**Background**

Pilots of large model aircraft need a strong, quick digital servo for their control surfaces. It must fit the trays, arms and receivers they already own. It is a premium product, in which performance comes before cost. We expect to build 10,000 a year.

**Goals**

- At 7.4 V: 4.02 N m stalled, 1.0 N m continuously, and 0.11 s per 60° unloaded.
- Commanded travel of 90° each way. A hard stop must catch the output beyond that, and no normal command may reach it.
- An arm for pushrods with 2 mm links is supplied. Output and arm should carry both torques.
- Free play at the arm of no more than 0.5°.
- The owner's workshop can open it to change gears.

**Constraints**

- Tray: a 3 mm plate with an opening of 42 x 22 mm and fixing holes on 48 x 10 mm. The servo goes in from above with its lead attached.
- Room: 32 mm below the tray's upper face and 22 mm above it, arm and its screw included.
- Mass: no more than 90 g.
- Output: the common 25-tooth spline, 5.9 mm across, with an M3 thread for the arm's screw.
- Supply: 4.8 to 8.4 V from the receiver's battery. Each servo may draw 10 A briefly and 2 A continuously.
- Commands: pulses at 50 to 300 Hz, or a serial bus, on one signal wire.
- Lead: reaches a receiver 250 mm away and ends in the usual keyed three-way plug at 2.54 mm pitch.
- Environment: splashes, dust and engine vibration. Long holding loads in still air are normal; a full stall is a rare peak.

# The design

**What the control surface asks of the drive**

60° in 0.11 s is 545°/s, or 91 rpm. With 4.02 N m at stall, that calls for a small fast motor and a large reduction. The continuous load of 1.0 N m sets the heating. The stall sets the strength of teeth, pins and stops.

The arm matters as much as the torque. At a pushrod radius of 8 mm, stall would pull 4.02 / 0.008 = 502 N and the continuous load 125 N. The arm therefore has its hole at 20 mm, which leaves 201 N and 50 N.

**A light rotor**

I compare a coreless motor with an iron-cored one. An iron rotor filling the same 13.6 x 11.5 mm weighs about 13 g and has an inertia of ½ x 0.013 x 0.0068² = 3.0e-7 kg m². A coreless rotor weighs 3 g. Even with all of that at 6.3 mm radius it has 1.2e-7. At 26.3 mN m the coreless rotor ideally reaches 19,600 rpm in about 9 ms, the iron one in 23 ms. A servo reverses constantly, so I buy the coreless motor.

Reduction: 19,600 / 91 = 215. Torque: 26.3 mN m x 215 x 71 % = 4.02 N m. The 71 % is an estimate for four meshes.

**Four stages on three axes**

The last stage is 10:34 teeth at module 0.5. Its wheel is 17.6 mm over the tips, about what a 21 mm case holds. That leaves 63:1. Two stages would need 8:1 each, and an 80-tooth wheel at module 0.3 is 24 mm across, wider than the case. Three stages do it: 10:50 and 13:47 at module 0.3, then 10:35 at 0.4.

With an axis for every gear in one line, the centres alone would take 9 + 9 + 9 + 11 = 38 mm, plus about 17 mm for motor and output wheel. The tray allows 42. So I fold the train. The first and third gears share a 2.5 mm pin at y = -1, the second turns above the motor at y = -10, and the output is at y = +10.

**A tower over the motor pinion**

The second gear needs a pin exactly where the motor shaft comes up. A 7 mm tower on the gear deck carries that pin, and the motor pinion turns in a chamber inside it. The first wheel reaches the pinion through a window. The pinion ends level with the deck: 0.4 mm more would bar the first gear's way out until the motor was removed. The second wheel is a bell with a 7.6 mm bore that passes over the tower with 0.3 mm all round.

Both pins are bought needle rollers, held at both ends. The tower's pin is pressed in. The middle one is a push fit, so that a workshop can draw it to change the first gear. At stall the middle pin puts about 400 N on its upper support. On bare nylon that would be 400 / (2.5 x 2.1) = 76 MPa. A 6 mm brass bush moulded into the cover brings it down to 28 MPa.

**Output shaft, bearings and stops**

Wheel, shaft, spline and stop lug are one steel piece, so no joint between them carries the full torque. The lower 6 x 12 x 3 bearing sits inside the wheel, on a boss of the deck, where it takes no height of its own. The upper bearing is in the top case, 8.5 mm higher.

The lug meets two faces of the aluminium deck at ±95°, 5° beyond any command. Stall puts about 610 N on a contact of 1.47 x 1.7 mm, or 245 MPa. That is close to the yield of 6061-T6, and far too much for nylon.

**Aluminium in the middle, nylon at both ends**

Holding at 1.8 A puts 1.8² x 0.95 Ω = 3.1 W into the winding. An all-nylon case would keep that heat in. The motor therefore sits in a close bore of an aluminium centre case, which also holds the gear centres. A bar extruded to the outline needs only sawing and milling from both ends, then anodising. Die casting would still need its bores milled, and it anodises less well.

Top and bottom cases are moulded in 30 % glass-filled nylon; 10,000 a year pays for the tools. The arm is turned and milled from aluminium 7075-T6. Its socket is broached to the spline's own size, so that the M3 screw draws it on without play. Nitrile rings of 0.6 mm cord lie in rebates 0.43 mm deep at both seams, so closing the case squeezes them by 28 % and nothing slides over them. Smaller rings seal the shaft and the case screws.

**Making the teeth**

Wheels and compound pinions are 16MnCr5, turned, hobbed and case-hardened. Each compound pinion's teeth are turned down at one end to a soft stub and pressed into a toothed hole in its wheel, so the flanks carry the torque and not friction alone. Its bore is then lapped to 0.01 mm of play on the pin. Reamed to 0.03 mm it would slip on without lapping, but free play at the arm would be 0.22 + 0.35 = 0.57°.

The output spline is finer than my smallest hob, module 0.3. That blank is metal injection moulded with spline and lug, then its wheel is hobbed and its journal ground. The lug's outer radius of 7.6 mm stays inside the tooth roots at 7.68 mm, so the hob runs past it.

**Current, board and lead**

A 5 kΩ potentiometer under the deck reads the output shaft directly, so gear play does not enter its reading. Its 220° covers the 190° between stops.

One board lies flat under the motor and takes the motor's two tags. It limits current to 7.3 A and drops to 1.8 A after 0.6 s of stall. There is no brake; without power the output is free. In flight that could bring the aircraft down on someone, so a hot board never cuts the drive. From 85 °C it lowers the limit to 0.9 A, which makes a quarter of the heat in the winding and still holds 4.02 x 0.9 / 7.3 = 0.50 N m.

The lead leaves 3 mm above the base through a rubber grommet. Its nose reaches up to 4.9 mm. To get it under a 3 mm tray the servo tilts by about 11°, and 40.5 / cos 11° = 41.3 mm passes the 42 mm opening.

**Assembly and service**

1. Bushes go into the deck, and the second gear's pin is pressed into the tower.
2. Motor and potentiometer enter from below and are screwed to the deck.
3. The first gear slides in from the side, over the motor pinion, and drops into its pit. The middle pin is pushed in through it. The second gear, output gear and third gear follow from above, then grease, seal and top case.
4. Lead and potentiometer wires are soldered to the board beside the case. A loop in the potentiometer wires allows this. The board then goes onto the motor's tags.
5. The bottom case and four 2 x 30 mm screws close it. The arm goes on last.

The screws form their thread in nylon, so the case bears a limited number of openings. How many is to be tested; if they are too few for a workshop, the top case needs threaded inserts.

**Check against the brief**

- Stall torque: 4.02 N m calculated; to be tested, since the efficiency is estimated.
- Continuous torque: not shown. 4.02 x 1.8 / 7.3 = 0.99 N m leaves nothing for the estimated efficiency or a warm magnet, and from 85 °C the board holds only 0.50 N m, so a loaded surface would give way. The temperature in still air has to be worked out before release, and heating to be tested. The faster winding named under speed must give 1.0 N m warm within 2 A, or the motor itself must be stronger.
- Speed: missed. 0.11 s per 60° is calculated at steady speed; the start from rest adds at least 4 ms, gear friction a little more. The motor needs a faster winding and, for the same torque, more current, within 10 A and 2 A; to be tested.
- Travel: met, ±90° with stops at ±95°. Whether the stops survive a blow at full speed is open: stall alone brings them close to yield, and the rotor adds up to ½ x 1.2e-7 x 2,050² = 0.25 J. Larger faces or steel inserts have to be drawn, then tested.
- Arm and output at 1.0 N m: met by calculation while the pushrod pulls level with the arm and within 65° of square to it. At 65° it pulls 50 / cos 65° = 118 N, and the upper bearing takes 118 x 17.2 / 8.5 = 239 N from the rod and 10 N from the gear, against 295 N static. With a ball 5 mm higher the limit is 60°: 100 x 22.2 / 8.5 + 10 = 271 N. Nearer to dead centre, still within the ±90° of travel, it is missed: the pull outgrows the bearings; with a hole at 8 mm it would do so from about 27°. Stronger bearings widen the range but can't reach 90°, so the buyer must be asked what angle the linkages need under load.
- Arm and output at stall: missed. The arm carries it: its hole sees 201 / (2 x 1.8) = 56 MPa and its root about 105 MPa. The bearings don't. Square on, the upper one sees 201 x 17.2 / 8.5 = 407 N from the rod, and the lower one can take about 460 N from the gear and 206 N from the rod, over twice its rating. Stronger bearings must replace both; their room in wheel and top case has to be worked out. I estimate 790 MPa at the output wheel's tooth roots, to be tested.
- Free play: not shown yet. Backlash gives about 0.22°, and the lapped pinions have a third of the play that would add 0.35°: 0.22 + 0.35 / 3 = 0.34°. The middle pin's 0.01 mm of play in its cover bush adds about 0.06°. That leaves 0.1° for the output bearings' clearance and the tolerances of teeth and centres, which must be added up before release. The whole is to be measured, since the pins' share is estimated.
- Opening for gears: met by design, a limited number of times. With the arm off, four screws open the case, and the second, third and output gears lift out. The middle pin is then drawn, and the first gear is lifted 1.35 mm and slides out 0.1 mm above the motor pinion, with the motor in place; to be tried.
- Tray: met. The body is 21.1 mm wide and 41.8 mm long over the blends under the lugs, and the holes are on 48 x 10.
- Room: met, 27.5 mm below and 19.8 mm above.
- Mass: met, about 85 g by design: 79 g of pieces, 4 g of wire in the lead and an estimated 2 g of parts on the board; to be confirmed on the scales.
- Spline and M3 thread: met.
- Supply: the board limits the motor to 7.3 A briefly and 1.8 A in a lasting stall, within the brief; running at 4.8 V and at 8.4 V is to be tested.
- Commands: to be tested.
- Lead and plug: met, 300 mm.
- Splash, dust and vibration: to be tested. The M3 and M1.6 screws have locking patches.
- Cost: not costed.

Not yet in the model that follows, and to be done next:

1. Before release: draw the stronger bearings with their room, and the stronger stops, and find the faster winding. Work out the temperature in still air, and add up the free play with its tolerances.
2. Then, also before release: try all three, and with them the lapped pinions, a change of the first gear and the board's limit when hot.

design.py (build123d, millimetres) builds the pieces and their assembly, and ends with product, the parts list, where each made piece names the folder of its shop programs. Its other words: bodies: what moves as one, the first standing still; joins: how the copies of a body hold; joints: a tree, each at 0 in the pose drawn; stops: copies that meet at the end of a range; couples: gears, screws, belts and cables; cables: drawn only; order: each copy with the way it comes from, and how far; show: about six seconds of the product at work; stands: false if it is held, hung or bolted down; mounted: what a wall, door or bench holds; yearly: how many are made in a year; spec: the ratings, loads, sizes and flows of such a product; drives: what moves each axis; tools: tool points with their payload. Part 1 of 2:

FILE: design.py
"""Standard-size coreless digital servo: 4.02 N m and 0.11 s per 60 degrees at 7.4 V."""

import math
from collections import namedtuple

from build123d import *


# Heights named _Z are above the base. The motor end is -y, the output and lead end +y.
CASE_W = 21
CASE_L = 40.5
CORNER_R = 1.3
LOW_SEAM_Z = 4.7
HIGH_SEAM_Z = 23.7
SCREW_X = 8.35
SCREW_Y = 18.1
SCREW_D = 2
SCREW_L, SCREW_THREAD_L = 30, 10
SCREW_HEAD_D = 3.5  # JIS B 1111 pan head
SCREW_HEAD_H = 1.3
SCREW_HOLE_D = 2.2
SCREW_PILOT_D = 1.7
LEAD_IN, FINE_CHAMFER = 0.3, 0.15
EDGE_BREAK = 0.1
DRAFT = 1

# Lips and nitrile seals
LIP_W = 18.3
LIP_SPAN = 19.8  # between the centres of the round ends
LIP_PLAY = 0.1
PAD_Y, PAD_L, END_PAD_W = 14, 3.5, 5  # six pads in the top case have no play on the lip; the mould is tuned there
LOW_LIP_Z = 3.3
HIGH_LIP_Z = 26.5
CORD, GLAND_W, GLAND_H = 0.6, 0.85, 0.43  # a face seal: the rebate is wider than the cord, and its floor squeezes it by 28 %
SHAFT_CORD, SHAFT_GLAND_W, SHAFT_GLAND_H = 0.6, 0.47, 0.75
SCREW_CORD, SCREW_GLAND_D, SCREW_GLAND_H = 0.5, 2.8, 0.6

# Gear train, 215:1
Gear = namedtuple("Gear", "module teeth shift thinning")  # a mesh's backlash is the sum of its two thinnings
FAST_THINNING, SLOW_THINNING = 0.02, 0.01
MOTOR_PINION, FIRST_WHEEL = Gear(0.3, 10, 0.4, FAST_THINNING), Gear(0.3, 50, -0.4, FAST_THINNING)  # 5:1 on the finest hob
FIRST_PINION, SECOND_WHEEL = Gear(0.3, 13, 0.4, FAST_THINNING), Gear(0.3, 47, -0.4, FAST_THINNING)
SECOND_PINION, THIRD_WHEEL = Gear(0.4, 10, 0.4, SLOW_THINNING), Gear(0.4, 35, -0.4, SLOW_THINNING)
THIRD_PINION, OUTPUT_WHEEL = Gear(0.5, 10, 0.4, SLOW_THINNING), Gear(0.5, 34, -0.4, SLOW_THINNING)
PRESSURE_ANGLE = 20
TOPPING = 0.1  # modules off a pinion's tips, which leaves them 0.4 modules wide
ROOT_CLEARANCE = 0.5  # modules by which a wheel's toothed hole stays clear of the hob's fillet on its pinion
OUTPUT_Y = 10
MIDDLE_Y = OUTPUT_Y - THIRD_PINION.module * (THIRD_PINION.teeth + OUTPUT_WHEEL.teeth) / 2
MOTOR_Y = MIDDLE_Y - MOTOR_PINION.module * (MOTOR_PINION.teeth + FIRST_WHEEL.teeth) / 2
END_FLOAT = 0.05  # each pin's gears have four times this in all, and pass their neighbours with 0.45
PRESS, STUB_PRESS, PRESS_IN_NYLON = 0.02, 0.04, 0.05
MIDDLE_PIN_D, MIDDLE_PIN_L = 2.5, 15.8  # DIN 5402 needle roller, a push fit in its bush
SECOND_PIN_D, SECOND_PIN_L = 2, 9.8  # another, pressed in: its bush has the smallest reamer's size and closes by 0.01 in the tower
PIN_PLAY = 0.01  # in the pinions, lapped after their wheels are pressed on
BUSH_PLAY = 0.01  # in the cover's bushes, where the pins stand still, and in the deck bush until the deck closes it
MOTOR_PINION_Z, MOTOR_PINION_H = 22.9, 1.6  # it ends level with the deck, and the first gear slides over it
FIRST_WHEEL_H, FIRST_PINION_H = 1.1, 3.5
FIRST_PINION_BEVEL = 0.6  # its top end passes under the output wheel's tips
SECOND_WHEEL_Z, SECOND_WHEEL_H = 24.85, 1.5
BELL_D, BELL_BORE, BELL_ROOF = 9.4, 7.6, 2
THIRD_WHEEL_H = 2.3
TRAIN_TOP_Z = 33.9
FIRST_STUB_D, SECOND_STUB_D, THIRD_STUB_D = 4.4, 4.7, 5.8  # the teeth are turned down where they enter the wheel, and stay soft there

# Output gear
OUTPUT_Z, OUTPUT_WHEEL_H = 26.7, 4.4
OUTPUT_FLOAT = 0.15  # under the upper bearing, so that the top case can't clamp the balls
SPLINE = Gear(0.22, 25, 0.5, 0.015)
SPLINE_D = 5.9  # finer than the finest hob, so it is moulded with the blank
JOURNAL_TOP_Z, SPLINE_TOP_Z = 39.4, 44.5
SEAL_LEAD_ANGLE, SEAL_LEAD_L, SEAL_LEAD_R = 15, 0.8, 1  # ISO 3601-2 lead-in for the shaft seal, on the spline's end and on the journal's
HORN_THREAD_D, HORN_THREAD_PITCH, HORN_THREAD_L, HORN_TAP_DRILL_L = 3, 0.5, 6, 6.8
BEARING_BORE, BEARING_D, BEARING_H = 6, 12, 3  # MR126, open, 295 N static
INNER_RING_D, OUTER_RING_BORE, RING_RELIEF = 7.7, 10.2, 0.2
SHOULDER_D = 7  # under the inner rings
HIGH_BEARING_Z = 35.2
GEAR_SEAT_D, COVER_SEAT_D = 11.99, BEARING_D - PRESS_IN_NYLON  # press fits of the outer rings
JOURNAL_D = 5.995  # the inner rings push on
SOCKET_H = 3  # for the potentiometer's shaft
DOG_H, DOG_INNER_R, DOG_OUTER_R = 1.9, 6.2, 7.6  # the stop lug under the wheel
TRAVEL = 90  # commanded, each way
OVERTRAVEL = 5  # further to each stop, so that no command reaches it

# Inside of the centre case
DECK_Z = 24.5  # the first wheel slides in over it, and drops into the pit
PIT_Z, PIT_W = 23, 16
TOWER_D, TOWER_Z = 7, 28.8
WINDOW_H = 2.9  # for the first wheel, under tower and boss
BOSS_Z = 29.5
BOSS_BORE = 3.8
STOP_Y, STOP_R = OUTPUT_Y + 2.1, 1.6
CHAMBER_D, CHAMBER_Z = 4.5, 25.4
MOTOR_BORE, MOTOR_BORE_Z = 17, 20.1
NOSE_BORE, MOTOR_Z = 13.4, 22
POCKET_Y, POCKET_R, POT_Z = -0.5, 3.1, 21.4
WEB_Z = 10  # the web between motor and pocket begins here
NOTCH_W, NOTCH_LOW_Z, NOTCH_HIGH_Z = 6.4, 1.8, 4.2  # for the grommet, in the bottom case and in the lip
SMALL_THREAD_D, SMALL_THREAD_PITCH, SMALL_HOLE_D = 1.6, 0.35, 1.8
DECK_BUSH_WALL, DECK_BUSH_H, DECK_BUSH_SEAT = 0.5, 1.9, 2.4
BUSH_FLANGE_W, BUSH_FLANGE_H = 0.5, 0.2

# Bottom case
FOOT_W = 11
FIELD_Z = 0.5  # underside beside the foot
FIELD_BEVEL = 1.2
RECESS, RECESS_R = 5, 2.5  # round each screw head
FLOOR_Z, FLOOR_W, FLOOR_R = 1.3, 16.4, 0.5
WELL_Z, WELL_W, WELL_L, WELL_R = 0.9, 8.8, 33, 1.5  # in the foot, for the board's taller parts

# Top case
LUG_Z, LUG_H, LUG_W, LUG_R = 27.5, 2.8, 19, 0.8
LUG_SPAN = 54.5
LUG_BLEND_ABOVE, LUG_BLEND_BELOW = 0.9, 0.6
BLEND_BITE = 0.01  # the blends end just inside the wall
MOUNT_X, MOUNT_Y, MOUNT_D = 5, 24, 4.3  # standard servo pattern, 48 x 10
MOUNT_MOUTH = 3.4
WAIST = 0.05  # the wall stands out so far at the lugs' underside, where the mould parts
SIDE_SLOPE = 2.3
SEAM_CHAMFER = 0.25
LEDGE_Z, LEDGE_R = 32.9, 0.4
TOP_Z, TOP_R = 37.4, 1
STEP_W, STEP_R, STEP_EDGE_R, STEP_BLEND = 18.6, 1, 0.3, 0.6
STEP_Y = -18.25
CROWN_Y, CROWN_NEAR_R, CROWN_FAR_R = -14.5, 1.6, 7
CONE_FOOT_D, CONE_TOP_D, CONE_Z, CONE_R = 15.4, 11.2, 40, 0.7
RING_D, RING_Z = 9.8, 40.3
SHAFT_HOLE_D = 6.2
ROOF_Z, ROOF_R = 36.1, 0.4
WALL = 1.2
STEP_ROOM_R = 4.4
RIB_T = 0.9
COVER_BUSH_WALL, COVER_BUSH_H, COVER_BUSH_Z = 1.75, 2.6, 34  # moulded in, on pins of the core that forms the bearing's seat
BUSH_GROOVE_W, BUSH_GROOVE_DEPTH = 0.8, 0.3
THRUST_NOSE_W, THRUST_NOSE_H = 0.6, 0.2  # the third wheel's tips pass beside the small bush's nose
SCREW_PILOT_Z = 32

# Horn
HORN_Z = 40.8
HUB_D, HUB_BLEND = 8, 0.5
ARM_Z, ARM_H, ARM_ROOT_R, ARM_TIP_R = 44.5, 1.8, 5.5, 3
COLLAR_FOOT_D, COLLAR_D, COLLAR_H, COLLAR_R = 7.8, 7, 0.5, 0.6
HORN_SEAT_D, HORN_SEAT_Z, HORN_HOLE_D, HORN_SPLINE_BORE = 5.9, 45.3, 3.2, 5.3
HORN_RELIEF = 0.6  # at the socket's end, where the broach runs out
ROD_HOLE_D, ROD_RADIUS = 2, 20  # for an M2 ball link
HORN_SCREW_L, HORN_SCREW_HEAD_D, HORN_SCREW_HEAD_H = 6, 5.5, 2  # JIS B 1111 M3
SMALL_SCREW_L, SMALL_SCREW_HEAD_D, SMALL_SCREW_HEAD_H = 3, 3.2, 1.3  # ISO 7045 M1.6

# Labels
LABEL_W, LABEL_H, LABEL_R, LABEL_T, LABEL_Z = 10.3, 7.1, 1, 0.1, 9.2
PLATE_W, PLATE_T, PLATE_R = 17.4, 0.4, 1
PLATE_L, PLATE_Y = 19, -8

# Motor, from its front face
CAN_D, CAN_L, CAN_BORE = 16.96, 17.7, 14  # the can's wall returns the magnet's flux
NOSE_D, NOSE_H, FRONT_PLATE = 13.2, 2, 3
SPIGOT_D, SPIGOT_H = 4.4, 0.6
MOTOR_SCREW_X, MOTOR_THREAD_L = 5.25, 2.5
MOTOR_SHAFT_D, KNURL_D = 1.5, 1.58
RUNNING_GAP = 0.02  # a side, inside the bought units
MAGNET_D, MAGNET_BORE, MAGNET_L = 11.2, 3, 10.5
CUP_D, CUP_BORE, CUP_L, CUP_PLATE, CUP_GAP = 13.6, 11.6, 11.5, 1, 0.5
COMMUTATOR_D, COMMUTATOR_L = 3, 2
CAP_D, CAP_H, CAP_SPIGOT_H, REAR_BOSS_D, REAR_BOSS_H = 16.4, 1, 2, 5, 0.8
BRUSH_W = 1.4
MOTOR_TAG_X, TAG_W, TAG_T, MOTOR_TAG_H = 6.2, 1.4, 0.4, 1.4

# Potentiometer, from its mounting face
POT_D, POT_H, POT_PILOT_D, POT_PILOT_H = 10, 5, 7, 0.8
POT_SCREW_X, POT_EAR_W, POT_EAR_T = 6.7, 3.2, 0.6
POT_SHAFT_D, POT_FLATS, POT_PLAY = 3.5, 2.5, 0.04
POT_SLIT_W, POT_SLIT_L, POT_SPRING = 1, 6, 0.08  # the slit end springs into the socket and leaves no lash
WIPER_D, WIPER_H = 8, 1
POT_TAG_Y, POT_TAG_PITCH, POT_TAG_H = -3.5, 2, 2

# Board, lead and plug
BOARD_W, BOARD_T, BOARD_PLAY = 18.1, 0.8, 0.15
BOARD_HOLE_D = 5.5  # round the motor's rear boss
BOARD_NOTCH_W, BOARD_NOTCH_Y, BOARD_NOTCH_R = 8.6, 14.2, 1  # for grommet and lead
MOTOR_PAD_HOLE = 1.7
POT_PAD_Y, POT_PAD_HOLE = 5, 0.8
LEAD_PAD_Y, LEAD_PAD_PITCH, LEAD_PAD_HOLE = 9, 2.4, 1.1
POT_WIRE_D, POT_WIRE_BEND, POT_LOOP_Y = 0.8, 2.5, 15  # the loop lets the board be lifted 20 and turned aside
LEAD_WIRE_D, LEAD_BEND, LEAD_RISE = 1.4, 4.3, 50
LEAD_Z = 3  # low enough for the servo to tilt into its tray, lead first
GROMMET_RIM, GROMMET_FLANGE_T, GROMMET_NOSE_L, GROMMET_TAPER = 0.7, 1, 4.5, 8
GROMMET_SQUEEZE, GROMMET_BORE, GROMMET_WAIST = 0.15, 1.3, 0.6
COIL_X, COIL_Y, COIL_R, COIL_PITCH = -5.5, 46, 13, 4.4
PLUG_W, PLUG_L, PLUG_H, PLUG_PITCH = 7.9, 14, 2.6, 2.54
PLUG_KEY_W, PLUG_KEY_L, PLUG_KEY_H, PLUG_SOCKET = 1, 8, 0.9, 1
PLUG_X, PLUG_Y = 1, 54

# Levels that follow from the stack
FIRST_Z = PIT_Z + BUSH_FLANGE_H + END_FLOAT
SECOND_Z = TOWER_Z + BUSH_FLANGE_H + 2 * END_FLOAT
THIRD_Z = FIRST_Z + FIRST_PINION_H + END_FLOAT
THIRD_WHEEL_Z = TRAIN_TOP_Z - THIRD_WHEEL_H
BELL_H = SECOND_Z + BELL_ROOF - SECOND_WHEEL_Z
SECOND_PINION_H = TRAIN_TOP_Z - SECOND_Z
THIRD_PINION_H = TRAIN_TOP_Z - THIRD_Z
SOCKET_Z = OUTPUT_Z + BEARING_H + RING_RELIEF
SHAFT_SEAL_Z = HIGH_BEARING_Z + BEARING_H
HUB_TOP_Z = HIGH_BEARING_Z - OUTPUT_FLOAT
BOARD_TOP_Z = LOW_LIP_Z - BOARD_PLAY
BOARD_Z = BOARD_TOP_Z - BOARD_T
PINS = [(MIDDLE_Y, PIT_Z, MIDDLE_PIN_D), (MOTOR_Y, TOWER_Z, SECOND_PIN_D)]  # place, foot, diameter
SCREW_PLACES = [(sx * SCREW_X, sy * SCREW_Y) for sy in (-1, 1) for sx in (-1, 1)]
UP = (Align.CENTER, Align.CENTER, Align.MIN)
DOWN = (Align.CENTER, Align.CENTER, Align.MAX)


def level(z):
    return Plane.XY.offset(z)


def slope(height, angle):
    return height * math.tan(math.radians(angle))


def oval(width, z=0):
    """The round-ended outline of the lips, rooms and board."""
    with BuildSketch(level(z)) as outline:
        SlotCenterToCenter(LIP_SPAN, width, rotation=90)
    return outline.sketch


def half_section(*corners):
    """Half of a round piece's section, from (radius, height) corners."""
    with BuildSketch(Plane.XZ) as section:
        with BuildLine():
            Polyline(*corners, close=True)
        make_face()
    return section.sketch


def tip_diameter(gear):
    return gear.module * (gear.teeth + 2 + 2 * gear.shift - (2 * TOPPING if gear.shift > 0 else 0))


def root_diameter(gear):
    return gear.module * (gear.teeth - 2.5 + 2 * gear.shift)


def crest_diameter(gear):
    """Over the inner teeth of the hole that this pinion is pressed into."""
    return root_diameter(gear) + 2 * ROOT_CLEARANCE * gear.module


def flank(gear, tip=None, root=None):
    """One involute flank from root to tip, as (radius, degrees from the middle of the tooth)."""
    pressure = math.radians(PRESSURE_ANGLE)
    base = gear.module * gear.teeth / 2 * math.cos(pressure)
    thickness = gear.module * (math.pi / 2 + 2 * gear.shift * math.tan(pressure)) - gear.thinning
    low, high = (root or root_diameter(gear)) / 2, (tip or tip_diameter(gear)) / 2

    def half_angle(radius):
        roll = math.acos(min(base / radius, 1))
        return math.degrees(thickness / (gear.module * gear.teeth) + math.tan(pressure) - pressure - math.tan(roll) + roll)

    return [(r, half_angle(r)) for r in (low + (high - low) * k / 6 for k in range(7))]


def polar(radius, angle):
    return radius * math.cos(math.radians(angle)), radius * math.sin(math.radians(angle))


def teeth(gear, z=0, tip=None, root=None):
    """The toothed outline, with a tooth on +x."""
    side, pitch = flank(gear, tip, root), 360 / gear.teeth
    with BuildSketch(level(z)) as outline:
        with BuildLine():
            for middle in (k * pitch for k in range(gear.teeth)):
                rising = [polar(r, middle - a) for r, a in side]
                falling = [polar(r, middle + a) for r, a in reversed(side)]
                Spline(*rising)
                ThreePointArc(rising[-1], polar(side[-1][0], middle), falling[0])
                Spline(*falling)
                ThreePointArc(falling[-1], polar(side[0][0], middle + pitch / 2), polar(side[0][0], middle + pitch - side[0][1]))
        make_face()
    return outline.sketch


def flatted(diameter, flats, z):
    with BuildSketch(level(z)) as outline:
        Circle(diameter / 2)
        Rectangle(2 * diameter, flats, mode=Mode.INTERSECT)
    return outline.sketch


# ---------------------------------------------------------------- case


def make_centre_case():
    with BuildPart() as case:
        with BuildSketch(level(LOW_SEAM_Z)):
            RectangleRounded(CASE_W, CASE_L, CORNER_R)
        extrude(amount=HIGH_SEAM_Z - LOW_SEAM_Z)
        extrude(oval(LIP_W, LOW_LIP_Z), amount=HIGH_LIP_Z - LOW_LIP_Z)
        chamfer(case.edges().group_by(Axis.Z)[0] + case.edges().group_by(Axis.Z)[-1], LEAD_IN)

        # Gear deck: the upper lip stays at the two ends only. The output gear's lug would meet the face at STOP_Y
        with BuildSketch(level(DECK_Z)) as deck:
            with Locations((0, MOTOR_Y)):
                Rectangle(CASE_W, STOP_Y - MOTOR_Y, align=(Align.CENTER, Align.MIN))
            with Locations((0, OUTPUT_Y)):
                Circle(SHOULDER_D / 2, mode=Mode.SUBTRACT)
            fillet([v for v in deck.vertices() if abs(v.X) < SHOULDER_D / 2 and math.isclose(v.Y, STOP_Y)], STOP_R)
        extrude(amount=HIGH_LIP_Z - DECK_Z, mode=Mode.SUBTRACT)
        with BuildSketch(level(PIT_Z)):
            with Locations((0, MOTOR_Y)):
                Circle(PIT_W / 2)
                Rectangle(PIT_W, MIDDLE_Y - MOTOR_Y, align=(Align.CENTER, Align.MIN))
        extrude(amount=HIGH_LIP_Z - PIT_Z, mode=Mode.SUBTRACT)

        # Tower over the motor pinion, boss for the lower bearing, and the first wheel's room under both
        with Locations((0, MOTOR_Y, PIT_Z)):
            Cylinder(TOWER_D / 2, TOWER_Z - PIT_Z, align=UP)
        chamfer(case.edges().group_by(Axis.Z)[-1], LEAD_IN)
        with Locations((0, OUTPUT_Y, DECK_Z)):
            Cylinder(SHOULDER_D / 2, OUTPUT_Z - DECK_Z, align=UP)
            Cylinder(JOURNAL_D / 2, BOSS_Z - DECK_Z, align=UP)
        chamfer(case.edges().group_by(Axis.Z)[-1], LEAD_IN)
        with BuildSketch(level(PIT_Z)):
            with Locations((0, MIDDLE_Y)):
                Circle(PIT_W / 2)
                Rectangle(PIT_W, PIT_W / 2, align=(Align.CENTER, Align.MAX))
        extrude(amount=WINDOW_H, mode=Mode.SUBTRACT)

        # Motor bore and potentiometer pocket
        with Locations((0, MOTOR_Y, LOW_LIP_Z)):
            for diameter, top in ((MOTOR_BORE, MOTOR_BORE_Z), (NOSE_BORE, MOTOR_Z), (CHAMBER_D, CHAMBER_Z)):
                Cylinder(diameter / 2, top - LOW_LIP_Z, align=UP, mode=Mode.SUBTRACT)
        with BuildSketch(level(LOW_LIP_Z)) as pocket:
            with Locations((0, POCKET_Y)):
                Rectangle(MOTOR_BORE, LIP_SPAN / 2 - POCKET_Y, align=(Align.CENTER, Align.MIN))
            fillet(pocket.vertices().group_by(Axis.Y)[0], POCKET_R)
        extrude(amount=MOTOR_BORE_Z - LOW_LIP_Z, mode=Mode.SUBTRACT)
        with Locations((0, LIP_SPAN / 2, LOW_LIP_Z)):
            Cylinder(MOTOR_BORE / 2, POT_Z - LOW_LIP_Z, align=UP, mode=Mode.SUBTRACT)
        with Locations((0, (MOTOR_Y + LIP_SPAN / 2) / 2, LOW_LIP_Z)):
            Box(MOTOR_BORE, LIP_SPAN / 2 - MOTOR_Y, WEB_Z - LOW_LIP_Z, align=UP, mode=Mode.SUBTRACT)
        with Locations((0, OUTPUT_Y, POT_Z)):
            Cylinder(POT_PILOT_D / 2, POT_PILOT_H + RING_RELIEF, align=UP, mode=Mode.SUBTRACT)
            Cylinder(BOSS_BORE / 2, BOSS_Z - POT_Z, align=UP, mode=Mode.SUBTRACT)

        # Notch in the lower lip for the grommet
        with Locations((0, CASE_L / 2, LOW_LIP_Z)):
            Box(NOTCH_W + 2 * GROMMET_SQUEEZE, NOTCH_W, NOTCH_HIGH_Z - LOW_LIP_Z, align=UP, mode=Mode.SUBTRACT)

        # Bush seats and screw holes
        for y, z, pin_d in PINS:
            with Locations((0, y, z)):
                seat = pin_d / 2 + DECK_BUSH_WALL
                Cylinder(seat, DECK_BUSH_SEAT, align=DOWN, mode=Mode.SUBTRACT)
                Cone(seat, seat + FINE_CHAMFER, FINE_CHAMFER, align=DOWN, mode=Mode.SUBTRACT)
        with BuildSketch(level(DECK_Z)):
            with Locations((-MOTOR_SCREW_X, MOTOR_Y), (MOTOR_SCREW_X, MOTOR_Y)):
                Circle(SMALL_HOLE_D / 2)
            with Locations((-POT_SCREW_X, OUTPUT_Y), (POT_SCREW_X, OUTPUT_Y)):
                Circle(SMALL_THREAD_D / 2)
        extrude(amount=POT_Z - DECK_Z, mode=Mode.SUBTRACT)
        with BuildSketch(level(LOW_SEAM_Z)):
            with Locations(*SCREW_PLACES):
                Circle(SCREW_HOLE_D / 2)
        extrude(amount=HIGH_SEAM_Z - LOW_SEAM_Z, mode=Mode.SUBTRACT)
    return case.part


def top_case_skin():
    """The outside of the top case; the mould parts at the lugs' underside."""
    width, length = CASE_W + 2 * WAIST, CASE_L + 2 * WAIST
    with BuildPart() as crown:
        with BuildSketch(level(LUG_Z)) as plan:
            with Locations((0, CROWN_Y)):
                Rectangle(width, length / 2 - CROWN_Y, align=(Align.CENTER, Align.MIN))
            fillet(plan.vertices().group_by(Axis.Y)[-1], CROWN_FAR_R)
            fillet(plan.vertices().group_by(Axis.Y)[0], CROWN_NEAR_R)
        extrude(amount=TOP_Z - LUG_Z, taper=SIDE_SLOPE)
        fillet(crown.edges().group_by(Axis.Z)[-1], TOP_R)

    with BuildPart() as lug:
        with BuildSketch(Plane.YZ) as side:
            wall_below = length / 2 - slope(LUG_BLEND_BELOW, DRAFT) - BLEND_BITE
            wall_above = length / 2 - slope(LUG_H + LUG_BLEND_ABOVE, SIDE_SLOPE) - BLEND_BITE
            low, high = LUG_Z - LUG_BLEND_BELOW, LUG_Z + LUG_H + LUG_BLEND_ABOVE
            with BuildLine():
                Polyline((wall_below + LUG_BLEND_BELOW, LUG_Z), (LUG_SPAN / 2, LUG_Z), (LUG_SPAN / 2, LUG_Z + LUG_H), (wall_above + LUG_BLEND_ABOVE, LUG_Z + LUG_H))
                RadiusArc((wall_above + LUG_BLEND_ABOVE, LUG_Z + LUG_H), (wall_above, high), LUG_BLEND_ABOVE)
                Polyline((wall_above, high), (SCREW_Y, high), (SCREW_Y, low), (wall_below, low))
                RadiusArc((wall_below, low), (wall_below + LUG_BLEND_BELOW, LUG_Z), LUG_BLEND_BELOW)
            make_face()
        extrude(amount=LUG_W / 2, both=True)
        fillet(lug.edges().filter_by(Axis.Z).group_by(Axis.Y)[-1], LUG_R)
        with BuildSketch(level(LUG_Z)):
            with Locations((-MOUNT_X, MOUNT_Y), (MOUNT_X, MOUNT_Y)):
                Circle(MOUNT_D / 2)
                Rectangle(MOUNT_MOUTH, LUG_SPAN / 2, align=(Align.CENTER, Align.MIN))
        extrude(amount=LUG_H, mode=Mode.SUBTRACT)
        mirror(about=Plane.XZ)

    with BuildPart() as cone:
        with BuildSketch(Plane.XZ) as section:
            with BuildLine():
                Polyline((0, TOP_Z), (CONE_FOOT_D / 2, TOP_Z), (CONE_TOP_D / 2, CONE_Z), (RING_D / 2, CONE_Z), (RING_D / 2 - EDGE_BREAK, RING_Z), (0, RING_Z), close=True)
            make_face()
            fillet(section.vertices().sort_by_distance((CONE_TOP_D / 2, CONE_Z))[0], CONE_R)
        revolve(axis=Axis.Z)

    with BuildPart() as skin:
        with BuildSketch(level(LUG_Z)) as waist:
            RectangleRounded(width, length, CORNER_R)
        extrude(amount=LEDGE_Z - LUG_Z, taper=SIDE_SLOPE)
        fillet(skin.edges().group_by(Axis.Z)[-1], LEDGE_R)
        extrude(waist.sketch, amount=HIGH_SEAM_Z - LUG_Z, taper=math.degrees(math.atan(WAIST / (LUG_Z - HIGH_SEAM_Z))))
        chamfer(skin.edges().group_by(Axis.Z)[0], SEAM_CHAMFER)

        # Narrow block over the second gear
        with BuildSketch(level(LEDGE_Z)):
            with Locations((0, STEP_Y)):
                RectangleRounded(STEP_W, MOTOR_Y - STEP_Y, STEP_R, align=(Align.CENTER, Align.MIN))
        extrude(amount=TOP_Z - LEDGE_Z, taper=DRAFT)
        fillet(skin.edges().group_by(Axis.Z)[-1], STEP_EDGE_R)
        ledge = skin.faces().filter_by(Axis.Z).sort_by(Axis.Z)[-2]
        fillet(ledge.inner_wires()[0].edges(), STEP_BLEND)

        add(crown.part)
        add(lug.part)
        with Locations((0, OUTPUT_Y)):
            add(cone.part)
    return skin.part


def top_case_room():
    """All that the mould's core forms inside the top case."""
    mouth = LIP_W + 2 * slope(HIGH_LIP_Z - LEAD_IN - HIGH_SEAM_Z, DRAFT / 2)  # closes on the lip at its top
    step_z = LEDGE_Z - WALL
    upper = mouth - 2 * slope(step_z - HIGH_SEAM_Z, DRAFT / 2)
    boss_z, rib_z = HIGH_BEARING_Z - LEAD_IN, COVER_BUSH_Z + THRUST_NOSE_H
    with BuildPart() as room:
        extrude(oval(mouth, HIGH_SEAM_Z), amount=step_z - HIGH_SEAM_Z, taper=DRAFT / 2)
        with BuildSketch(level(step_z)):
            near = CROWN_Y + WALL + upper / 2
            with Locations((0, (near + LIP_SPAN / 2) / 2)):
                SlotCenterToCenter(LIP_SPAN / 2 - near, upper, rotation=90)
        extrude(amount=ROOF_Z - step_z, taper=DRAFT)
        with BuildSketch(level(step_z)):
            with Locations((0, STEP_Y + WALL)):
                RectangleRounded(STEP_W - 2 * WALL, -STEP_Y, STEP_ROOM_R, align=(Align.CENTER, Align.MIN))
        extrude(amount=ROOF_Z - step_z, taper=DRAFT)
        fillet(room.edges().group_by(Axis.Z)[-1], ROOF_R)

        # Play round the lip between the pads, and the seal's rebate
        with BuildSketch(level(HIGH_SEAM_Z)):
            add(oval(LIP_W + 2 * LIP_PLAY))
            Rectangle(END_PAD_W, CASE_L, mode=Mode.SUBTRACT)
            with Locations((0, -PAD_Y), (0, PAD_Y)):
                Rectangle(CASE_W, PAD_L, mode=Mode.SUBTRACT)
        extrude(amount=HIGH_LIP_Z - HIGH_SEAM_Z)
        extrude(oval(LIP_W + 2 * GLAND_W, HIGH_SEAM_Z), amount=GLAND_H)

        # Bosses for the bearing and the bushes, and the ribs that tie them to each other and to the side walls
        with Locations((0, OUTPUT_Y, boss_z)):
            Cylinder(BEARING_D / 2 + WALL, ROOF_Z - boss_z, align=UP, mode=Mode.SUBTRACT)
        with BuildSketch(level(boss_z)):
            with Locations((0, MOTOR_Y)):
                Rectangle(RIB_T, OUTPUT_Y - MOTOR_Y, align=(Align.CENTER, Align.MIN))
        extrude(amount=ROOF_Z - boss_z, mode=Mode.SUBTRACT)
        with BuildSketch(level(rib_z)):
            for y, _, pin_d in PINS:
                with Locations((0, y)):
                    Circle(pin_d / 2 + COVER_BUSH_WALL + WALL)
                    Rectangle(CASE_W, RIB_T)
        extrude(amount=ROOF_Z - rib_z, mode=Mode.SUBTRACT)

        # Bearing seat, shaft seal gland and screw pilots
        with Locations((0, OUTPUT_Y, boss_z)):
            Cone(COVER_SEAT_D / 2 + LEAD_IN, COVER_SEAT_D / 2, LEAD_IN, align=UP)
            for diameter, top in ((COVER_SEAT_D, SHAFT_SEAL_Z), (OUTER_RING_BORE, SHAFT_SEAL_Z + RING_RELIEF), (JOURNAL_D + 2 * SHAFT_GLAND_W, SHAFT_SEAL_Z + SHAFT_GLAND_H), (SHAFT_HOLE_D, RING_Z)):
                Cylinder(diameter / 2, top - boss_z, align=UP)
        with Locations(*[(x, y, HIGH_SEAM_Z) for x, y in SCREW_PLACES]):
            Cylinder(SCREW_PILOT_D / 2, SCREW_PILOT_Z - HIGH_SEAM_Z, align=UP)
            Cone(SCREW_HOLE_D / 2, SCREW_PILOT_D / 2, 2 * LEAD_IN, align=UP)
    return room.part


def make_top_case():
    skin, room = top_case_skin(), top_case_room()
    bushes = [(y, cover_bush_blank(pin_d)) for y, _, pin_d in PINS]
    with BuildPart() as case:
        add(skin)
        add(room, mode=Mode.SUBTRACT)
        for y, bush in bushes:
            with Locations((0, y, COVER_BUSH_Z)):
                add(bush, mode=Mode.SUBTRACT)
    return case.part


def bottom_case_skin():
    """The outside of the bottom case, with the recesses for the screw heads and their seals."""
    with BuildPart() as skin:
        with BuildSketch(level(LOW_SEAM_Z)):
            RectangleRounded(CASE_W, CASE_L, CORNER_R)
        extrude(amount=-LOW_SEAM_Z, taper=DRAFT)
        chamfer(skin.edges().group_by(Axis.Z)[0] + skin.edges().group_by(Axis.Z)[-1], FINE_CHAMFER)

        # The underside steps up beside the foot, and its long edges are bevelled
        with BuildSketch(Plane.XZ):
            with BuildLine():
                Polyline((FOOT_W / 2 - LEAD_IN, 0), (FOOT_W / 2, LEAD_IN), (FOOT_W / 2, FIELD_Z), (CASE_W / 2 - FIELD_BEVEL, FIELD_Z), (CASE_W / 2, FIELD_Z + FIELD_BEVEL), (CASE_W / 2, 0), close=True)
            make_face()
            mirror(about=Plane.YZ)
        extrude(amount=CASE_L / 2, both=True, mode=Mode.SUBTRACT)
        with BuildSketch():
            with GridLocations(FOOT_W + CASE_W / 2, CASE_L, 2, 2):
                RectangleRounded(CASE_W / 2, 2 * RECESS, RECESS_R)
        extrude(amount=SCREW_HEAD_H, mode=Mode.SUBTRACT)
        with Locations(*[(x, y, SCREW_HEAD_H) for x, y in SCREW_PLACES]):
            Cylinder(SCREW_GLAND_D / 2, SCREW_GLAND_H, align=UP, mode=Mode.SUBTRACT)
    return skin.part


def bottom_case_room():
    """All that the mould's core forms inside the bottom case."""
    with BuildPart() as room:
        extrude(oval(FLOOR_W, BOARD_Z), amount=FLOOR_Z - BOARD_Z, taper=DRAFT)
        fillet(room.edges().group_by(Axis.Z)[0], FLOOR_R)
        with BuildSketch(level(FLOOR_Z)):
            RectangleRounded(WELL_W, WELL_L, WELL_R)
        extrude(amount=WELL_Z - FLOOR_Z, taper=30)
        extrude(oval(LIP_W + 2 * LIP_PLAY, LOW_SEAM_Z), amount=BOARD_Z - LOW_SEAM_Z, taper=DRAFT / 2)
        extrude(oval(LIP_W + 2 * GLAND_W, LOW_SEAM_Z), amount=-GLAND_H)

        # Notch for the grommet's neck, and seat for its flange
        with Locations((0, CASE_L / 2, NOTCH_LOW_Z)):
            Box(NOTCH_W, NOTCH_W, LOW_SEAM_Z - NOTCH_LOW_Z, align=UP)
        with BuildSketch(level(FLOOR_Z)):
            add(oval(MOTOR_BORE))
            with Locations((0, CASE_L / 2)):
                Rectangle(BOARD_NOTCH_W, NOTCH_W + 2 * GROMMET_FLANGE_T, mode=Mode.INTERSECT)
        extrude(amount=BOARD_Z - FLOOR_Z)
        with Locations(*[(x, y, LOW_SEAM_Z) for x, y in SCREW_PLACES]):
            Cylinder(SCREW_HOLE_D / 2, LOW_SEAM_Z - SCREW_HEAD_H - SCREW_GLAND_H, align=DOWN)
    return room.part


def make_bottom_case():
    skin, room = bottom_case_skin(), bottom_case_room()
    with BuildPart() as case:
        add(skin)
        add(room, mode=Mode.SUBTRACT)
    return case.part


def make_number_label():
    with BuildPart() as label:
        with BuildSketch():
            RectangleRounded(LABEL_W, LABEL_H, LABEL_R)
        extrude(amount=LABEL_T)
    return label.part


def make_nameplate():
    with BuildPart() as plate:
        with BuildSketch():
            RectangleRounded(PLATE_W, PLATE_L, PLATE_R)
        extrude(amount=PLATE_T)
    return plate.part


def grommet_body():
    """The grommet without its wire slot."""
    low, high = NOTCH_LOW_Z - GROMMET_SQUEEZE, NOTCH_HIGH_Z + GROMMET_SQUEEZE
    with BuildPart() as body:
        # Neck: the two notches squeeze it onto the lead, and the case seal runs across its top
        with BuildSketch(level(low)):
            with Locations((0, CASE_L / 2)):
                Rectangle(NOTCH_W + 2 * GROMMET_SQUEEZE, NOTCH_W, align=(Align.CENTER, Align.MAX))
            add(oval(MOTOR_BORE), mode=Mode.SUBTRACT)
        extrude(amount=high - low)

        # Flange inside the wall, and nose outside
        with BuildSketch(level(FLOOR_Z)):
            add(oval(MOTOR_BORE))
            with Locations((0, CASE_L / 2)):
                Rectangle(NOTCH_W + 2 * GROMMET_RIM, CASE_W, mode=Mode.INTERSECT)
            add(oval(MOTOR_BORE - 2 * GROMMET_FLANGE_T), mode=Mode.SUBTRACT)
        extrude(amount=high - FLOOR_Z)
        with BuildSketch(Plane.XZ.offset(-CASE_L / 2)):
            with Locations((0, LEAD_Z)):
                RectangleRounded(NOTCH_W + 2 * GROMMET_RIM, NOTCH_HIGH_Z - NOTCH_LOW_Z + 2 * GROMMET_RIM, GROMMET_FLANGE_T)
        extrude(amount=-GROMMET_NOSE_L, taper=GROMMET_TAPER)
    return body.part


def grommet_slot():
    """It hugs each core of the flat lead."""
    with BuildPart() as slot:
        with BuildSketch(Plane.XZ.offset(-CASE_L / 2)):
            with Locations((0, LEAD_Z)):
                Rectangle(2 * LEAD_WIRE_D, GROMMET_WAIST)
                with GridLocations(LEAD_WIRE_D, 0, 3, 1):
                    Circle(GROMMET_BORE / 2)
        extrude(amount=NOTCH_W, both=True)
    return slot.part


def make_grommet():
    body, slot = grommet_body(), grommet_slot()
    with BuildPart() as grommet:
        add(body)
        add(slot, mode=Mode.SUBTRACT)
    return grommet.part


# ---------------------------------------------------------------- gear train


def pinion_outline(gear, height, stub_d, stub_h, bevel):
    """The turned outside of a pinion from z = 0. Its teeth are turned down to a stub where a wheel is pressed on."""
    tip, stub = tip_diameter(gear) / 2, stub_d / 2
    return [(stub - LEAD_IN, 0), (stub, LEAD_IN), (stub, stub_h), (tip, stub_h), (tip, height - bevel), (tip - bevel, height)]


def running_bore(pin_d, height):
    """The inner side of a section that slides over a pin, from the top down, with a lead-in at each end."""
    bore = (pin_d + PIN_PLAY) / 2
    return [(bore + LEAD_IN, height), (bore, height - LEAD_IN), (bore, LEAD_IN), (bore + LEAD_IN, 0)]


def pinion(gear, height, pin_d, stub_d, stub_h, bevel=FINE_CHAMFER):
    with BuildPart() as part:
        revolve(half_section(*pinion_outline(gear, height, stub_d, stub_h, bevel), *running_bore(pin_d, height)), Axis.Z)
        extrude(teeth(gear, tip=tip_diameter(gear) + PRESS), amount=height, mode=Mode.INTERSECT)
    return part.part


def toothed_hole(its_pinion, stub_d, height):
    """It takes the teeth of a pinion's stub: their flanks carry the torque, and their tips are a press fit. The lead-in is at z = 0."""
    crest = crest_diameter(its_pinion) / 2
    with BuildPart() as hole:
        extrude(teeth(its_pinion, tip=stub_d - STUB_PRESS, root=2 * crest), amount=height)
        Cone(crest + LEAD_IN, crest - EDGE_BREAK, LEAD_IN + EDGE_BREAK, align=UP)
    return hole.part


def flat_wheel(gear, height, its_pinion, stub_d):
    hole = toothed_hole(its_pinion, stub_d, height)
    with BuildPart() as part:
        extrude(teeth(gear), amount=height)
        add(hole, mode=Mode.SUBTRACT)
    return part.part


def make_motor_pinion():
    bore, tip = MOTOR_SHAFT_D / 2, tip_diameter(MOTOR_PINION) / 2
    with BuildPart() as part:
        revolve(half_section(
            (bore, FINE_CHAMFER), (bore + FINE_CHAMFER, 0), (tip - FINE_CHAMFER, 0), (tip, FINE_CHAMFER), (tip, MOTOR_PINION_H), (bore, MOTOR_PINION_H)), Axis.Z)
        extrude(teeth(MOTOR_PINION, tip=2 * tip + PRESS), amount=MOTOR_PINION_H, mode=Mode.INTERSECT)
    return part.part


def make_first_pinion():
    return pinion(FIRST_PINION, FIRST_PINION_H, MIDDLE_PIN_D, FIRST_STUB_D, FIRST_WHEEL_H, FIRST_PINION_BEVEL)


def make_second_pinion():
    return pinion(SECOND_PINION, SECOND_PINION_H, SECOND_PIN_D, SECOND_STUB_D, BELL_ROOF)


def make_third_pinion():
    return pinion(THIRD_PINION, THIRD_PINION_H, MIDDLE_PIN_D, THIRD_STUB_D, THIRD_WHEEL_H)


def make_first_wheel():
    return flat_wheel(FIRST_WHEEL, FIRST_WHEEL_H, FIRST_PINION, FIRST_STUB_D)


def make_third_wheel():
    return flat_wheel(THIRD_WHEEL, THIRD_WHEEL_H, THIRD_PINION, THIRD_STUB_D)


def make_second_wheel():
    """A bell that reaches down over the tower to the first pinion."""
    hole = toothed_hole(SECOND_PINION, SECOND_STUB_D, BELL_ROOF)
    with BuildPart() as bell:
        extrude(teeth(SECOND_WHEEL), amount=SECOND_WHEEL_H)
        Cylinder(BELL_D / 2, BELL_H, align=UP)
        chamfer(bell.edges().group_by(Axis.Z)[-1], LEAD_IN)
        Cylinder(BELL_BORE / 2, BELL_H - BELL_ROOF, align=UP, mode=Mode.SUBTRACT)
        with Locations(Location((0, 0, BELL_H), (180, 0, 0))):
            add(hole, mode=Mode.SUBTRACT)
    return bell.part


def dog_flank(radius):
    """Where the lug's flank on +x crosses a radius. Turned through travel and overtravel, the flank lies flat on its stop."""
    return polar(radius, math.degrees(math.asin((STOP_Y - OUTPUT_Y) / radius)) - TRAVEL - OVERTRAVEL)


def stop_dog():
    """The lug under the output wheel. At neutral it points to the motor end."""
    (inner_x, inner_y), (outer_x, outer_y) = dog_flank(DOG_INNER_R), dog_flank(DOG_OUTER_R)
    with BuildPart() as dog:
        with BuildSketch():
            with BuildLine():
                ThreePointArc((-inner_x, inner_y), (0, -DOG_INNER_R), (inner_x, inner_y))
                Line((inner_x, inner_y), (outer_x, outer_y))
                ThreePointArc((outer_x, outer_y), (0, -DOG_OUTER_R), (-outer_x, outer_y))
                Line((-outer_x, outer_y), (-inner_x, inner_y))
            make_face()
        extrude(amount=-DOG_H)
    return dog.part


def output_journal():
    """It ends in a cone with a rounded edge, which opens the shaft seal; the spline's gaps run out in that cone."""
    radius, land_top = JOURNAL_D / 2, JOURNAL_TOP_Z - OUTPUT_Z
    with BuildPart() as journal:
        with BuildSketch(Plane.XZ) as section:
            with BuildLine():
                Polyline((0, 0), (radius, 0), (radius, land_top), (radius - slope(SEAL_LEAD_L, SEAL_LEAD_ANGLE), land_top + SEAL_LEAD_L), (0, land_top + SEAL_LEAD_L), close=True)
            make_face()
            fillet(section.vertices().sort_by_distance((radius, land_top))[0], SEAL_LEAD_R)
        revolve(axis=Axis.Z)
    return journal.part


def make_output_gear():
    dog, journal = stop_dog(), output_journal()
    hub_top, land_top, top = HUB_TOP_Z - OUTPUT_Z, JOURNAL_TOP_Z - OUTPUT_Z, SPLINE_TOP_Z - OUTPUT_Z
    lead = slope(SEAL_LEAD_L, SEAL_LEAD_ANGLE)
    socket = SOCKET_Z - OUTPUT_Z
    with BuildPart() as gear:
        extrude(teeth(OUTPUT_WHEEL), amount=OUTPUT_WHEEL_H)
        Cylinder(SHOULDER_D / 2, hub_top, align=UP)
        add(journal)
        add(dog)
        extrude(teeth(SPLINE, land_top, tip=SPLINE_D), amount=top - land_top)
        revolve(half_section((SPLINE_D / 2 - lead, top), (SPLINE_D / 2 + lead, top), (SPLINE_D / 2 + lead, top - 2 * SEAL_LEAD_L)), Axis.Z, mode=Mode.SUBTRACT)

        # Seat of the lower bearing, and socket for the potentiometer
        revolve(half_section(
            (0, 0), (DOG_INNER_R, 0), (GEAR_SEAT_D / 2, LEAD_IN), (GEAR_SEAT_D / 2, BEARING_H), (OUTER_RING_BORE / 2, BEARING_H),
            (OUTER_RING_BORE / 2, socket), (0, socket)), Axis.Z, mode=Mode.SUBTRACT)
        extrude(flatted(POT_SHAFT_D, POT_FLATS, socket), amount=SOCKET_H, mode=Mode.SUBTRACT)

        # M3 for the horn screw
        core = (HORN_THREAD_D - HORN_THREAD_PITCH) / 2
        point = slope(core, 20)  # of a 140 degree drill
        revolve(half_section(
            (0, top), (HORN_THREAD_D / 2, top), (HORN_THREAD_D / 2, top - HORN_THREAD_L), (core, top - HORN_THREAD_L),
            (core, top - HORN_TAP_DRILL_L), (0, top - HORN_TAP_DRILL_L - point)), Axis.Z, mode=Mode.SUBTRACT)
    return gear.part


def deck_bush(pin_d, play=0):
    """It is pressed into the centre case, which closes its bore a little on the pin; the gear runs on its flange."""
    bore, shank = (pin_d + play) / 2, pin_d / 2 + DECK_BUSH_WALL + PRESS / 2
    flange = pin_d / 2 + DECK_BUSH_WALL + BUSH_FLANGE_W
    with BuildPart() as bush:
        revolve(half_section(
            (bore, -DECK_BUSH_H), (shank - FINE_CHAMFER, -DECK_BUSH_H), (shank, FINE_CHAMFER - DECK_BUSH_H), (shank, 0), (flange, 0), (flange, BUSH_FLANGE_H),
            (bore + LEAD_IN, BUSH_FLANGE_H), (bore, BUSH_FLANGE_H - LEAD_IN)), Axis.Z)
    return bush.part


def make_deck_bush():
    return deck_bush(MIDDLE_PIN_D, BUSH_PLAY)


def make_tower_bush():
    return deck_bush(SECOND_PIN_D)


def cover_bush_blank(pin_d):
    """Knurled and grooved for the nylon; only its nose touches the gear."""
    nose, outside = pin_d / 2 + THRUST_NOSE_W, pin_d / 2 + COVER_BUSH_WALL
    with BuildPart() as bush:
        revolve(half_section((0, 0), (nose, 0), (nose, THRUST_NOSE_H), (outside, THRUST_NOSE_H), (outside, COVER_BUSH_H), (0, COVER_BUSH_H)), Axis.Z)
        with BuildSketch(level((THRUST_NOSE_H + COVER_BUSH_H) / 2)):
            Circle(outside)
            Circle(outside - BUSH_GROOVE_DEPTH, mode=Mode.SUBTRACT)
        extrude(amount=BUSH_GROOVE_W / 2, both=True, mode=Mode.SUBTRACT)
    return bush.part


def cover_bush(pin_d):
    blank, bore = cover_bush_blank(pin_d), (pin_d + BUSH_PLAY) / 2
    with BuildPart() as bush:
        add(blank)
        Hole(bore)
        Cone(bore + LEAD_IN, bore, LEAD_IN, align=UP, mode=Mode.SUBTRACT)
    return bush.part


def make_cover_bush():
    return cover_bush(MIDDLE_PIN_D)


def make_small_cover_bush():
    return cover_bush(SECOND_PIN_D)


# ---------------------------------------------------------------- horn


def horn_arm():
    """The flat arm: two round ends, and straight sides that touch both."""
    side = math.degrees(math.acos((ARM_ROOT_R - ARM_TIP_R) / ROD_RADIUS))
    (root_x, root_y), (tip_x, tip_y) = polar(ARM_ROOT_R, side), polar(ARM_TIP_R, side)
    tip_x += ROD_RADIUS
    with BuildPart() as arm:
        with BuildSketch(level(ARM_Z - HORN_Z)):
            with BuildLine():
                ThreePointArc((root_x, root_y), (-ARM_ROOT_R, 0), (root_x, -root_y))
                Line((root_x, -root_y), (tip_x, -tip_y))
                ThreePointArc((tip_x, -tip_y), (ROD_RADIUS + ARM_TIP_R, 0), (tip_x, tip_y))
                Line((tip_x, tip_y), (root_x, root_y))
            make_face()
        extrude(amount=ARM_H)
        chamfer(arm.edges().group_by(Axis.Z)[0] + arm.edges().group_by(Axis.Z)[-1], FINE_CHAMFER)
    return arm.part


def horn_blank():
    """The horn without its spline socket, from the hub's underside."""
    arm = horn_arm()
    under, top, seat = ARM_Z - HORN_Z, ARM_Z - HORN_Z + ARM_H, HORN_SEAT_Z - HORN_Z
    inside = HUB_D / 2 + 2 * HUB_BLEND  # the turned section ends within the arm
    with BuildPart() as horn:
        with BuildSketch(Plane.XZ) as section:
            with BuildLine():
                Polyline(
                    (0, 0), (HUB_D / 2, 0), (HUB_D / 2, under), (inside, under), (inside, top), (COLLAR_FOOT_D / 2, top),
                    (COLLAR_D / 2, top + COLLAR_H), (0, top + COLLAR_H), close=True)
            make_face()
            fillet(section.vertices().sort_by_distance((HUB_D / 2, under))[0], HUB_BLEND)
            fillet(section.vertices().sort_by_distance((COLLAR_D / 2, top + COLLAR_H))[0], COLLAR_R)
        revolve(axis=Axis.Z)
        add(arm)
        with Locations((0, 0, seat)):
            Cylinder(HORN_SEAT_D / 2, top + COLLAR_H - seat, align=UP, mode=Mode.SUBTRACT)
    return horn.part


def horn_holes():
    """Spline socket, screw hole and pushrod hole."""
    with BuildPart() as holes:
        extrude(teeth(SPLINE, tip=SPLINE_D, root=HORN_SPLINE_BORE), amount=SPLINE_TOP_Z - HORN_Z)
        Cone(SPLINE_D / 2 + EDGE_BREAK, HORN_SPLINE_BORE / 2 - EDGE_BREAK, 1.5 * LEAD_IN, align=UP)
        Cylinder(HORN_HOLE_D / 2, HORN_SEAT_Z - HORN_Z, align=UP)
        with Locations((0, 0, SPLINE_TOP_Z - HORN_Z)):
            Cylinder(SPLINE_D / 2 + EDGE_BREAK, HORN_RELIEF, align=DOWN)
        with Locations((ROD_RADIUS, 0, ARM_Z - HORN_Z)):
            Cylinder(ROD_HOLE_D / 2, ARM_H, align=UP)
    return holes.part


def make_horn():
    blank, holes = horn_blank(), horn_holes()
    with BuildPart() as horn:
        add(blank)
        add(holes, mode=Mode.SUBTRACT)
    return horn.part


# ---------------------------------------------------------------- bought parts


def make_motor_can():
    with BuildPart() as can:
        revolve(half_section(
            (MOTOR_SHAFT_D / 2 + RUNNING_GAP, SPIGOT_H), (SPIGOT_D / 2, SPIGOT_H), (SPIGOT_D / 2, 0), (NOSE_D / 2, 0), (NOSE_D / 2, -NOSE_H), (CAN_D / 2 - LEAD_IN, -NOSE_H),
            (CAN_D / 2, -NOSE_H - LEAD_IN), (CAN_D / 2, -CAN_L), (CAN_BORE / 2, -CAN_L), (CAN_BORE / 2, -FRONT_PLATE), (MAGNET_BORE / 2, -FRONT_PLATE),
            (MAGNET_BORE / 2, -FRONT_PLATE - MAGNET_L), (MOTOR_SHAFT_D / 2 + RUNNING_GAP, -FRONT_PLATE - MAGNET_L)), Axis.Z)
        with Locations((-MOTOR_SCREW_X, 0), (MOTOR_SCREW_X, 0)):
            Cylinder(SMALL_THREAD_D / 2, MOTOR_THREAD_L, align=DOWN, mode=Mode.SUBTRACT)
    return can.part


def make_motor_magnet():
    with BuildPart() as magnet:
        with BuildSketch(level(-FRONT_PLATE)):
            Circle(MAGNET_D / 2)
            Circle(MAGNET_BORE / 2, mode=Mode.SUBTRACT)
        extrude(amount=-MAGNET_L)
    return magnet.part

def make_motor_brush_cap():
    rear, running = -CAN_L - CAP_H, MOTOR_SHAFT_D / 2 + RUNNING_GAP
    with BuildPart() as cap:
        revolve(half_section(
            (0, rear - REAR_BOSS_H), (REAR_BOSS_D / 2, rear - REAR_BOSS_H), (REAR_BOSS_D / 2, rear), (CAP_D / 2, rear), (CAP_D / 2, -CAN_L), (CAN_BORE / 2, -CAN_L),
            (CAN_BORE / 2, CAP_SPIGOT_H - CAN_L), (CUP_BORE / 2, CAP_SPIGOT_H - CAN_L), (CUP_BORE / 2, -CAN_L), (running, -CAN_L), (running, rear), (0, rear)), Axis.Z)
        with BuildSketch(level(-CAN_L)):  # the two brushes
            Rectangle(CUP_D, BRUSH_W)
            Circle(COMMUTATOR_D / 2 + RUNNING_GAP, mode=Mode.SUBTRACT)
        extrude(amount=CAP_SPIGOT_H)
        with Locations((-MOTOR_TAG_X, 0, rear), (MOTOR_TAG_X, 0, rear)):
            Box(TAG_W, TAG_T, MOTOR_TAG_H, align=DOWN)
    return cap.part


def make_motor_rotor():
    """Shaft, commutator and self-supporting winding."""
    nose, tail = MOTOR_PINION_Z + MOTOR_PINION_H - MOTOR_Z, END_FLOAT - CAN_L - CAP_H
    rim = -FRONT_PLATE - CUP_GAP
    plate = rim - CUP_L
    with BuildPart() as rotor:
        revolve(half_section(
            (0, nose), (KNURL_D / 2 - EDGE_BREAK, nose), (KNURL_D / 2, nose - EDGE_BREAK), (KNURL_D / 2, nose - MOTOR_PINION_H), (MOTOR_SHAFT_D / 2, nose - MOTOR_PINION_H),
            (MOTOR_SHAFT_D / 2, plate + CUP_PLATE), (CUP_BORE / 2, plate + CUP_PLATE), (CUP_BORE / 2, rim), (CUP_D / 2, rim), (CUP_D / 2, plate),
            (COMMUTATOR_D / 2, plate), (COMMUTATOR_D / 2, plate - COMMUTATOR_L), (MOTOR_SHAFT_D / 2, plate - COMMUTATOR_L), (MOTOR_SHAFT_D / 2, tail), (0, tail)), Axis.Z)
    return rotor.part


def make_potentiometer_body():
    with BuildPart() as body:
        Cylinder(POT_D / 2, POT_H, align=DOWN)
        Cylinder((POT_PILOT_D - POT_PLAY) / 2, POT_PILOT_H, align=UP)
        chamfer(body.edges().group_by(Axis.Z)[-1], LEAD_IN)
        with BuildSketch():
            SlotCenterToCenter(2 * POT_SCREW_X, POT_EAR_W)
            with GridLocations(2 * POT_SCREW_X, 0, 2, 1):
                Circle(SMALL_HOLE_D / 2, mode=Mode.SUBTRACT)
        extrude(amount=-POT_EAR_T)
        with Locations((0, POT_TAG_Y, -POT_H)), GridLocations(POT_TAG_PITCH, 0, 3, 1):
            Box(POT_WIRE_D, TAG_T, POT_TAG_H, align=DOWN)
        with Locations((0, 0, -POT_H / 2)):
            Cylinder(WIPER_D / 2 + END_FLOAT, WIPER_H + 2 * END_FLOAT, mode=Mode.SUBTRACT)
            Cylinder(POT_SHAFT_D / 2, POT_H, align=UP, mode=Mode.SUBTRACT)
    return body.part


def make_potentiometer_shaft():
    flats_from = SOCKET_Z - POT_Z - RING_RELIEF
    with BuildPart() as shaft:
        with Locations((0, 0, -POT_H / 2)):
            Cylinder(WIPER_D / 2, WIPER_H)
            Cylinder((POT_SHAFT_D - POT_PLAY) / 2, flats_from + POT_H / 2, align=UP)
        extrude(flatted(POT_SHAFT_D - POT_PLAY, POT_FLATS + POT_SPRING, flats_from), amount=SOCKET_H)
        chamfer(shaft.edges().group_by(Axis.Z)[-1], LEAD_IN)
        with Locations((0, 0, flats_from + SOCKET_H)):
            Box(POT_SHAFT_D, POT_SLIT_W, POT_SLIT_L, align=DOWN, mode=Mode.SUBTRACT)
    return shaft.part


def make_bearing_inner_ring():
    with BuildPart() as ring:
        Cylinder(INNER_RING_D / 2, BEARING_H, align=UP)
        Hole(BEARING_BORE / 2)
        chamfer(ring.edges().filter_by(GeomType.CIRCLE).group_by(SortBy.RADIUS)[0], EDGE_BREAK)
    return ring.part


def make_bearing_outer_ring():
    """With its balls and their cage, which lie back from the faces."""
    with BuildPart() as ring:
        Cylinder(BEARING_D / 2, BEARING_H, align=UP)
        chamfer(ring.edges().filter_by(GeomType.CIRCLE), EDGE_BREAK)
        Hole(INNER_RING_D / 2 + RUNNING_GAP)
        with Locations((0, 0, 0), (0, 0, BEARING_H)):
            Cylinder(OUTER_RING_BORE / 2, 2 * RING_RELIEF, mode=Mode.SUBTRACT)
    return ring.part


def needle(diameter, length):
    with BuildPart() as pin:
        Cylinder(diameter / 2, length, align=UP)
        chamfer(pin.edges().filter_by(GeomType.CIRCLE), FINE_CHAMFER)
    return pin.part


def make_middle_pin():
    return needle(MIDDLE_PIN_D, MIDDLE_PIN_L)


def make_second_pin():
    return needle(SECOND_PIN_D, SECOND_PIN_L)


def pan_screw(diameter, length, head_d, head_h):
    """A pan head screw with a cross recess."""
    with BuildPart() as screw:
        with BuildSketch(Plane.XZ):
            with BuildLine():
                Polyline((0.3 * head_d, head_h), (0, head_h), (0, -length), (0.38 * diameter, -length), (diameter / 2, 0.12 * diameter - length), (diameter / 2, 0), (head_d / 2, 0), (head_d / 2, 0.4 * head_h))
                TangentArc((head_d / 2, 0.4 * head_h), (0.3 * head_d, head_h), tangent=(0, 1))
            make_face()
        revolve(axis=Axis.Z)
        for plane in (Plane.XZ, Plane.YZ):
            with BuildSketch(plane):
                with Locations((0, head_h)):
                    Trapezoid(0.55 * head_d, 0.7 * head_h, 60, rotation=180, align=(Align.CENTER, Align.MIN))
            extrude(amount=0.11 * diameter, both=True, mode=Mode.SUBTRACT)
    return screw.part


def make_case_screw():
    return pan_screw(SCREW_D, SCREW_L, SCREW_HEAD_D, SCREW_HEAD_H)


def make_horn_screw():
    return pan_screw(HORN_THREAD_D, HORN_SCREW_L, HORN_SCREW_HEAD_D, HORN_SCREW_HEAD_H)


def make_small_screw():
    return pan_screw(SMALL_THREAD_D, SMALL_SCREW_L, SMALL_SCREW_HEAD_D, SMALL_SCREW_HEAD_H)


def make_case_seal():
    """An O-ring stretched round the lip."""
    with BuildPart() as seal:
        with BuildSketch(Plane.XZ):
            with Locations(((LIP_W + CORD) / 2, 0)):
                Circle(CORD / 2)
        sweep(path=oval(LIP_W + CORD).wire())
    return seal.part


def make_shaft_seal():
    with BuildPart() as seal:
        Torus((JOURNAL_D + SHAFT_GLAND_W) / 2, SHAFT_CORD / 2)
    return seal.part


def make_screw_seal():
    with BuildPart() as seal:
        Torus((SCREW_D + SCREW_GLAND_D) / 4, SCREW_CORD / 2)
    return seal.part
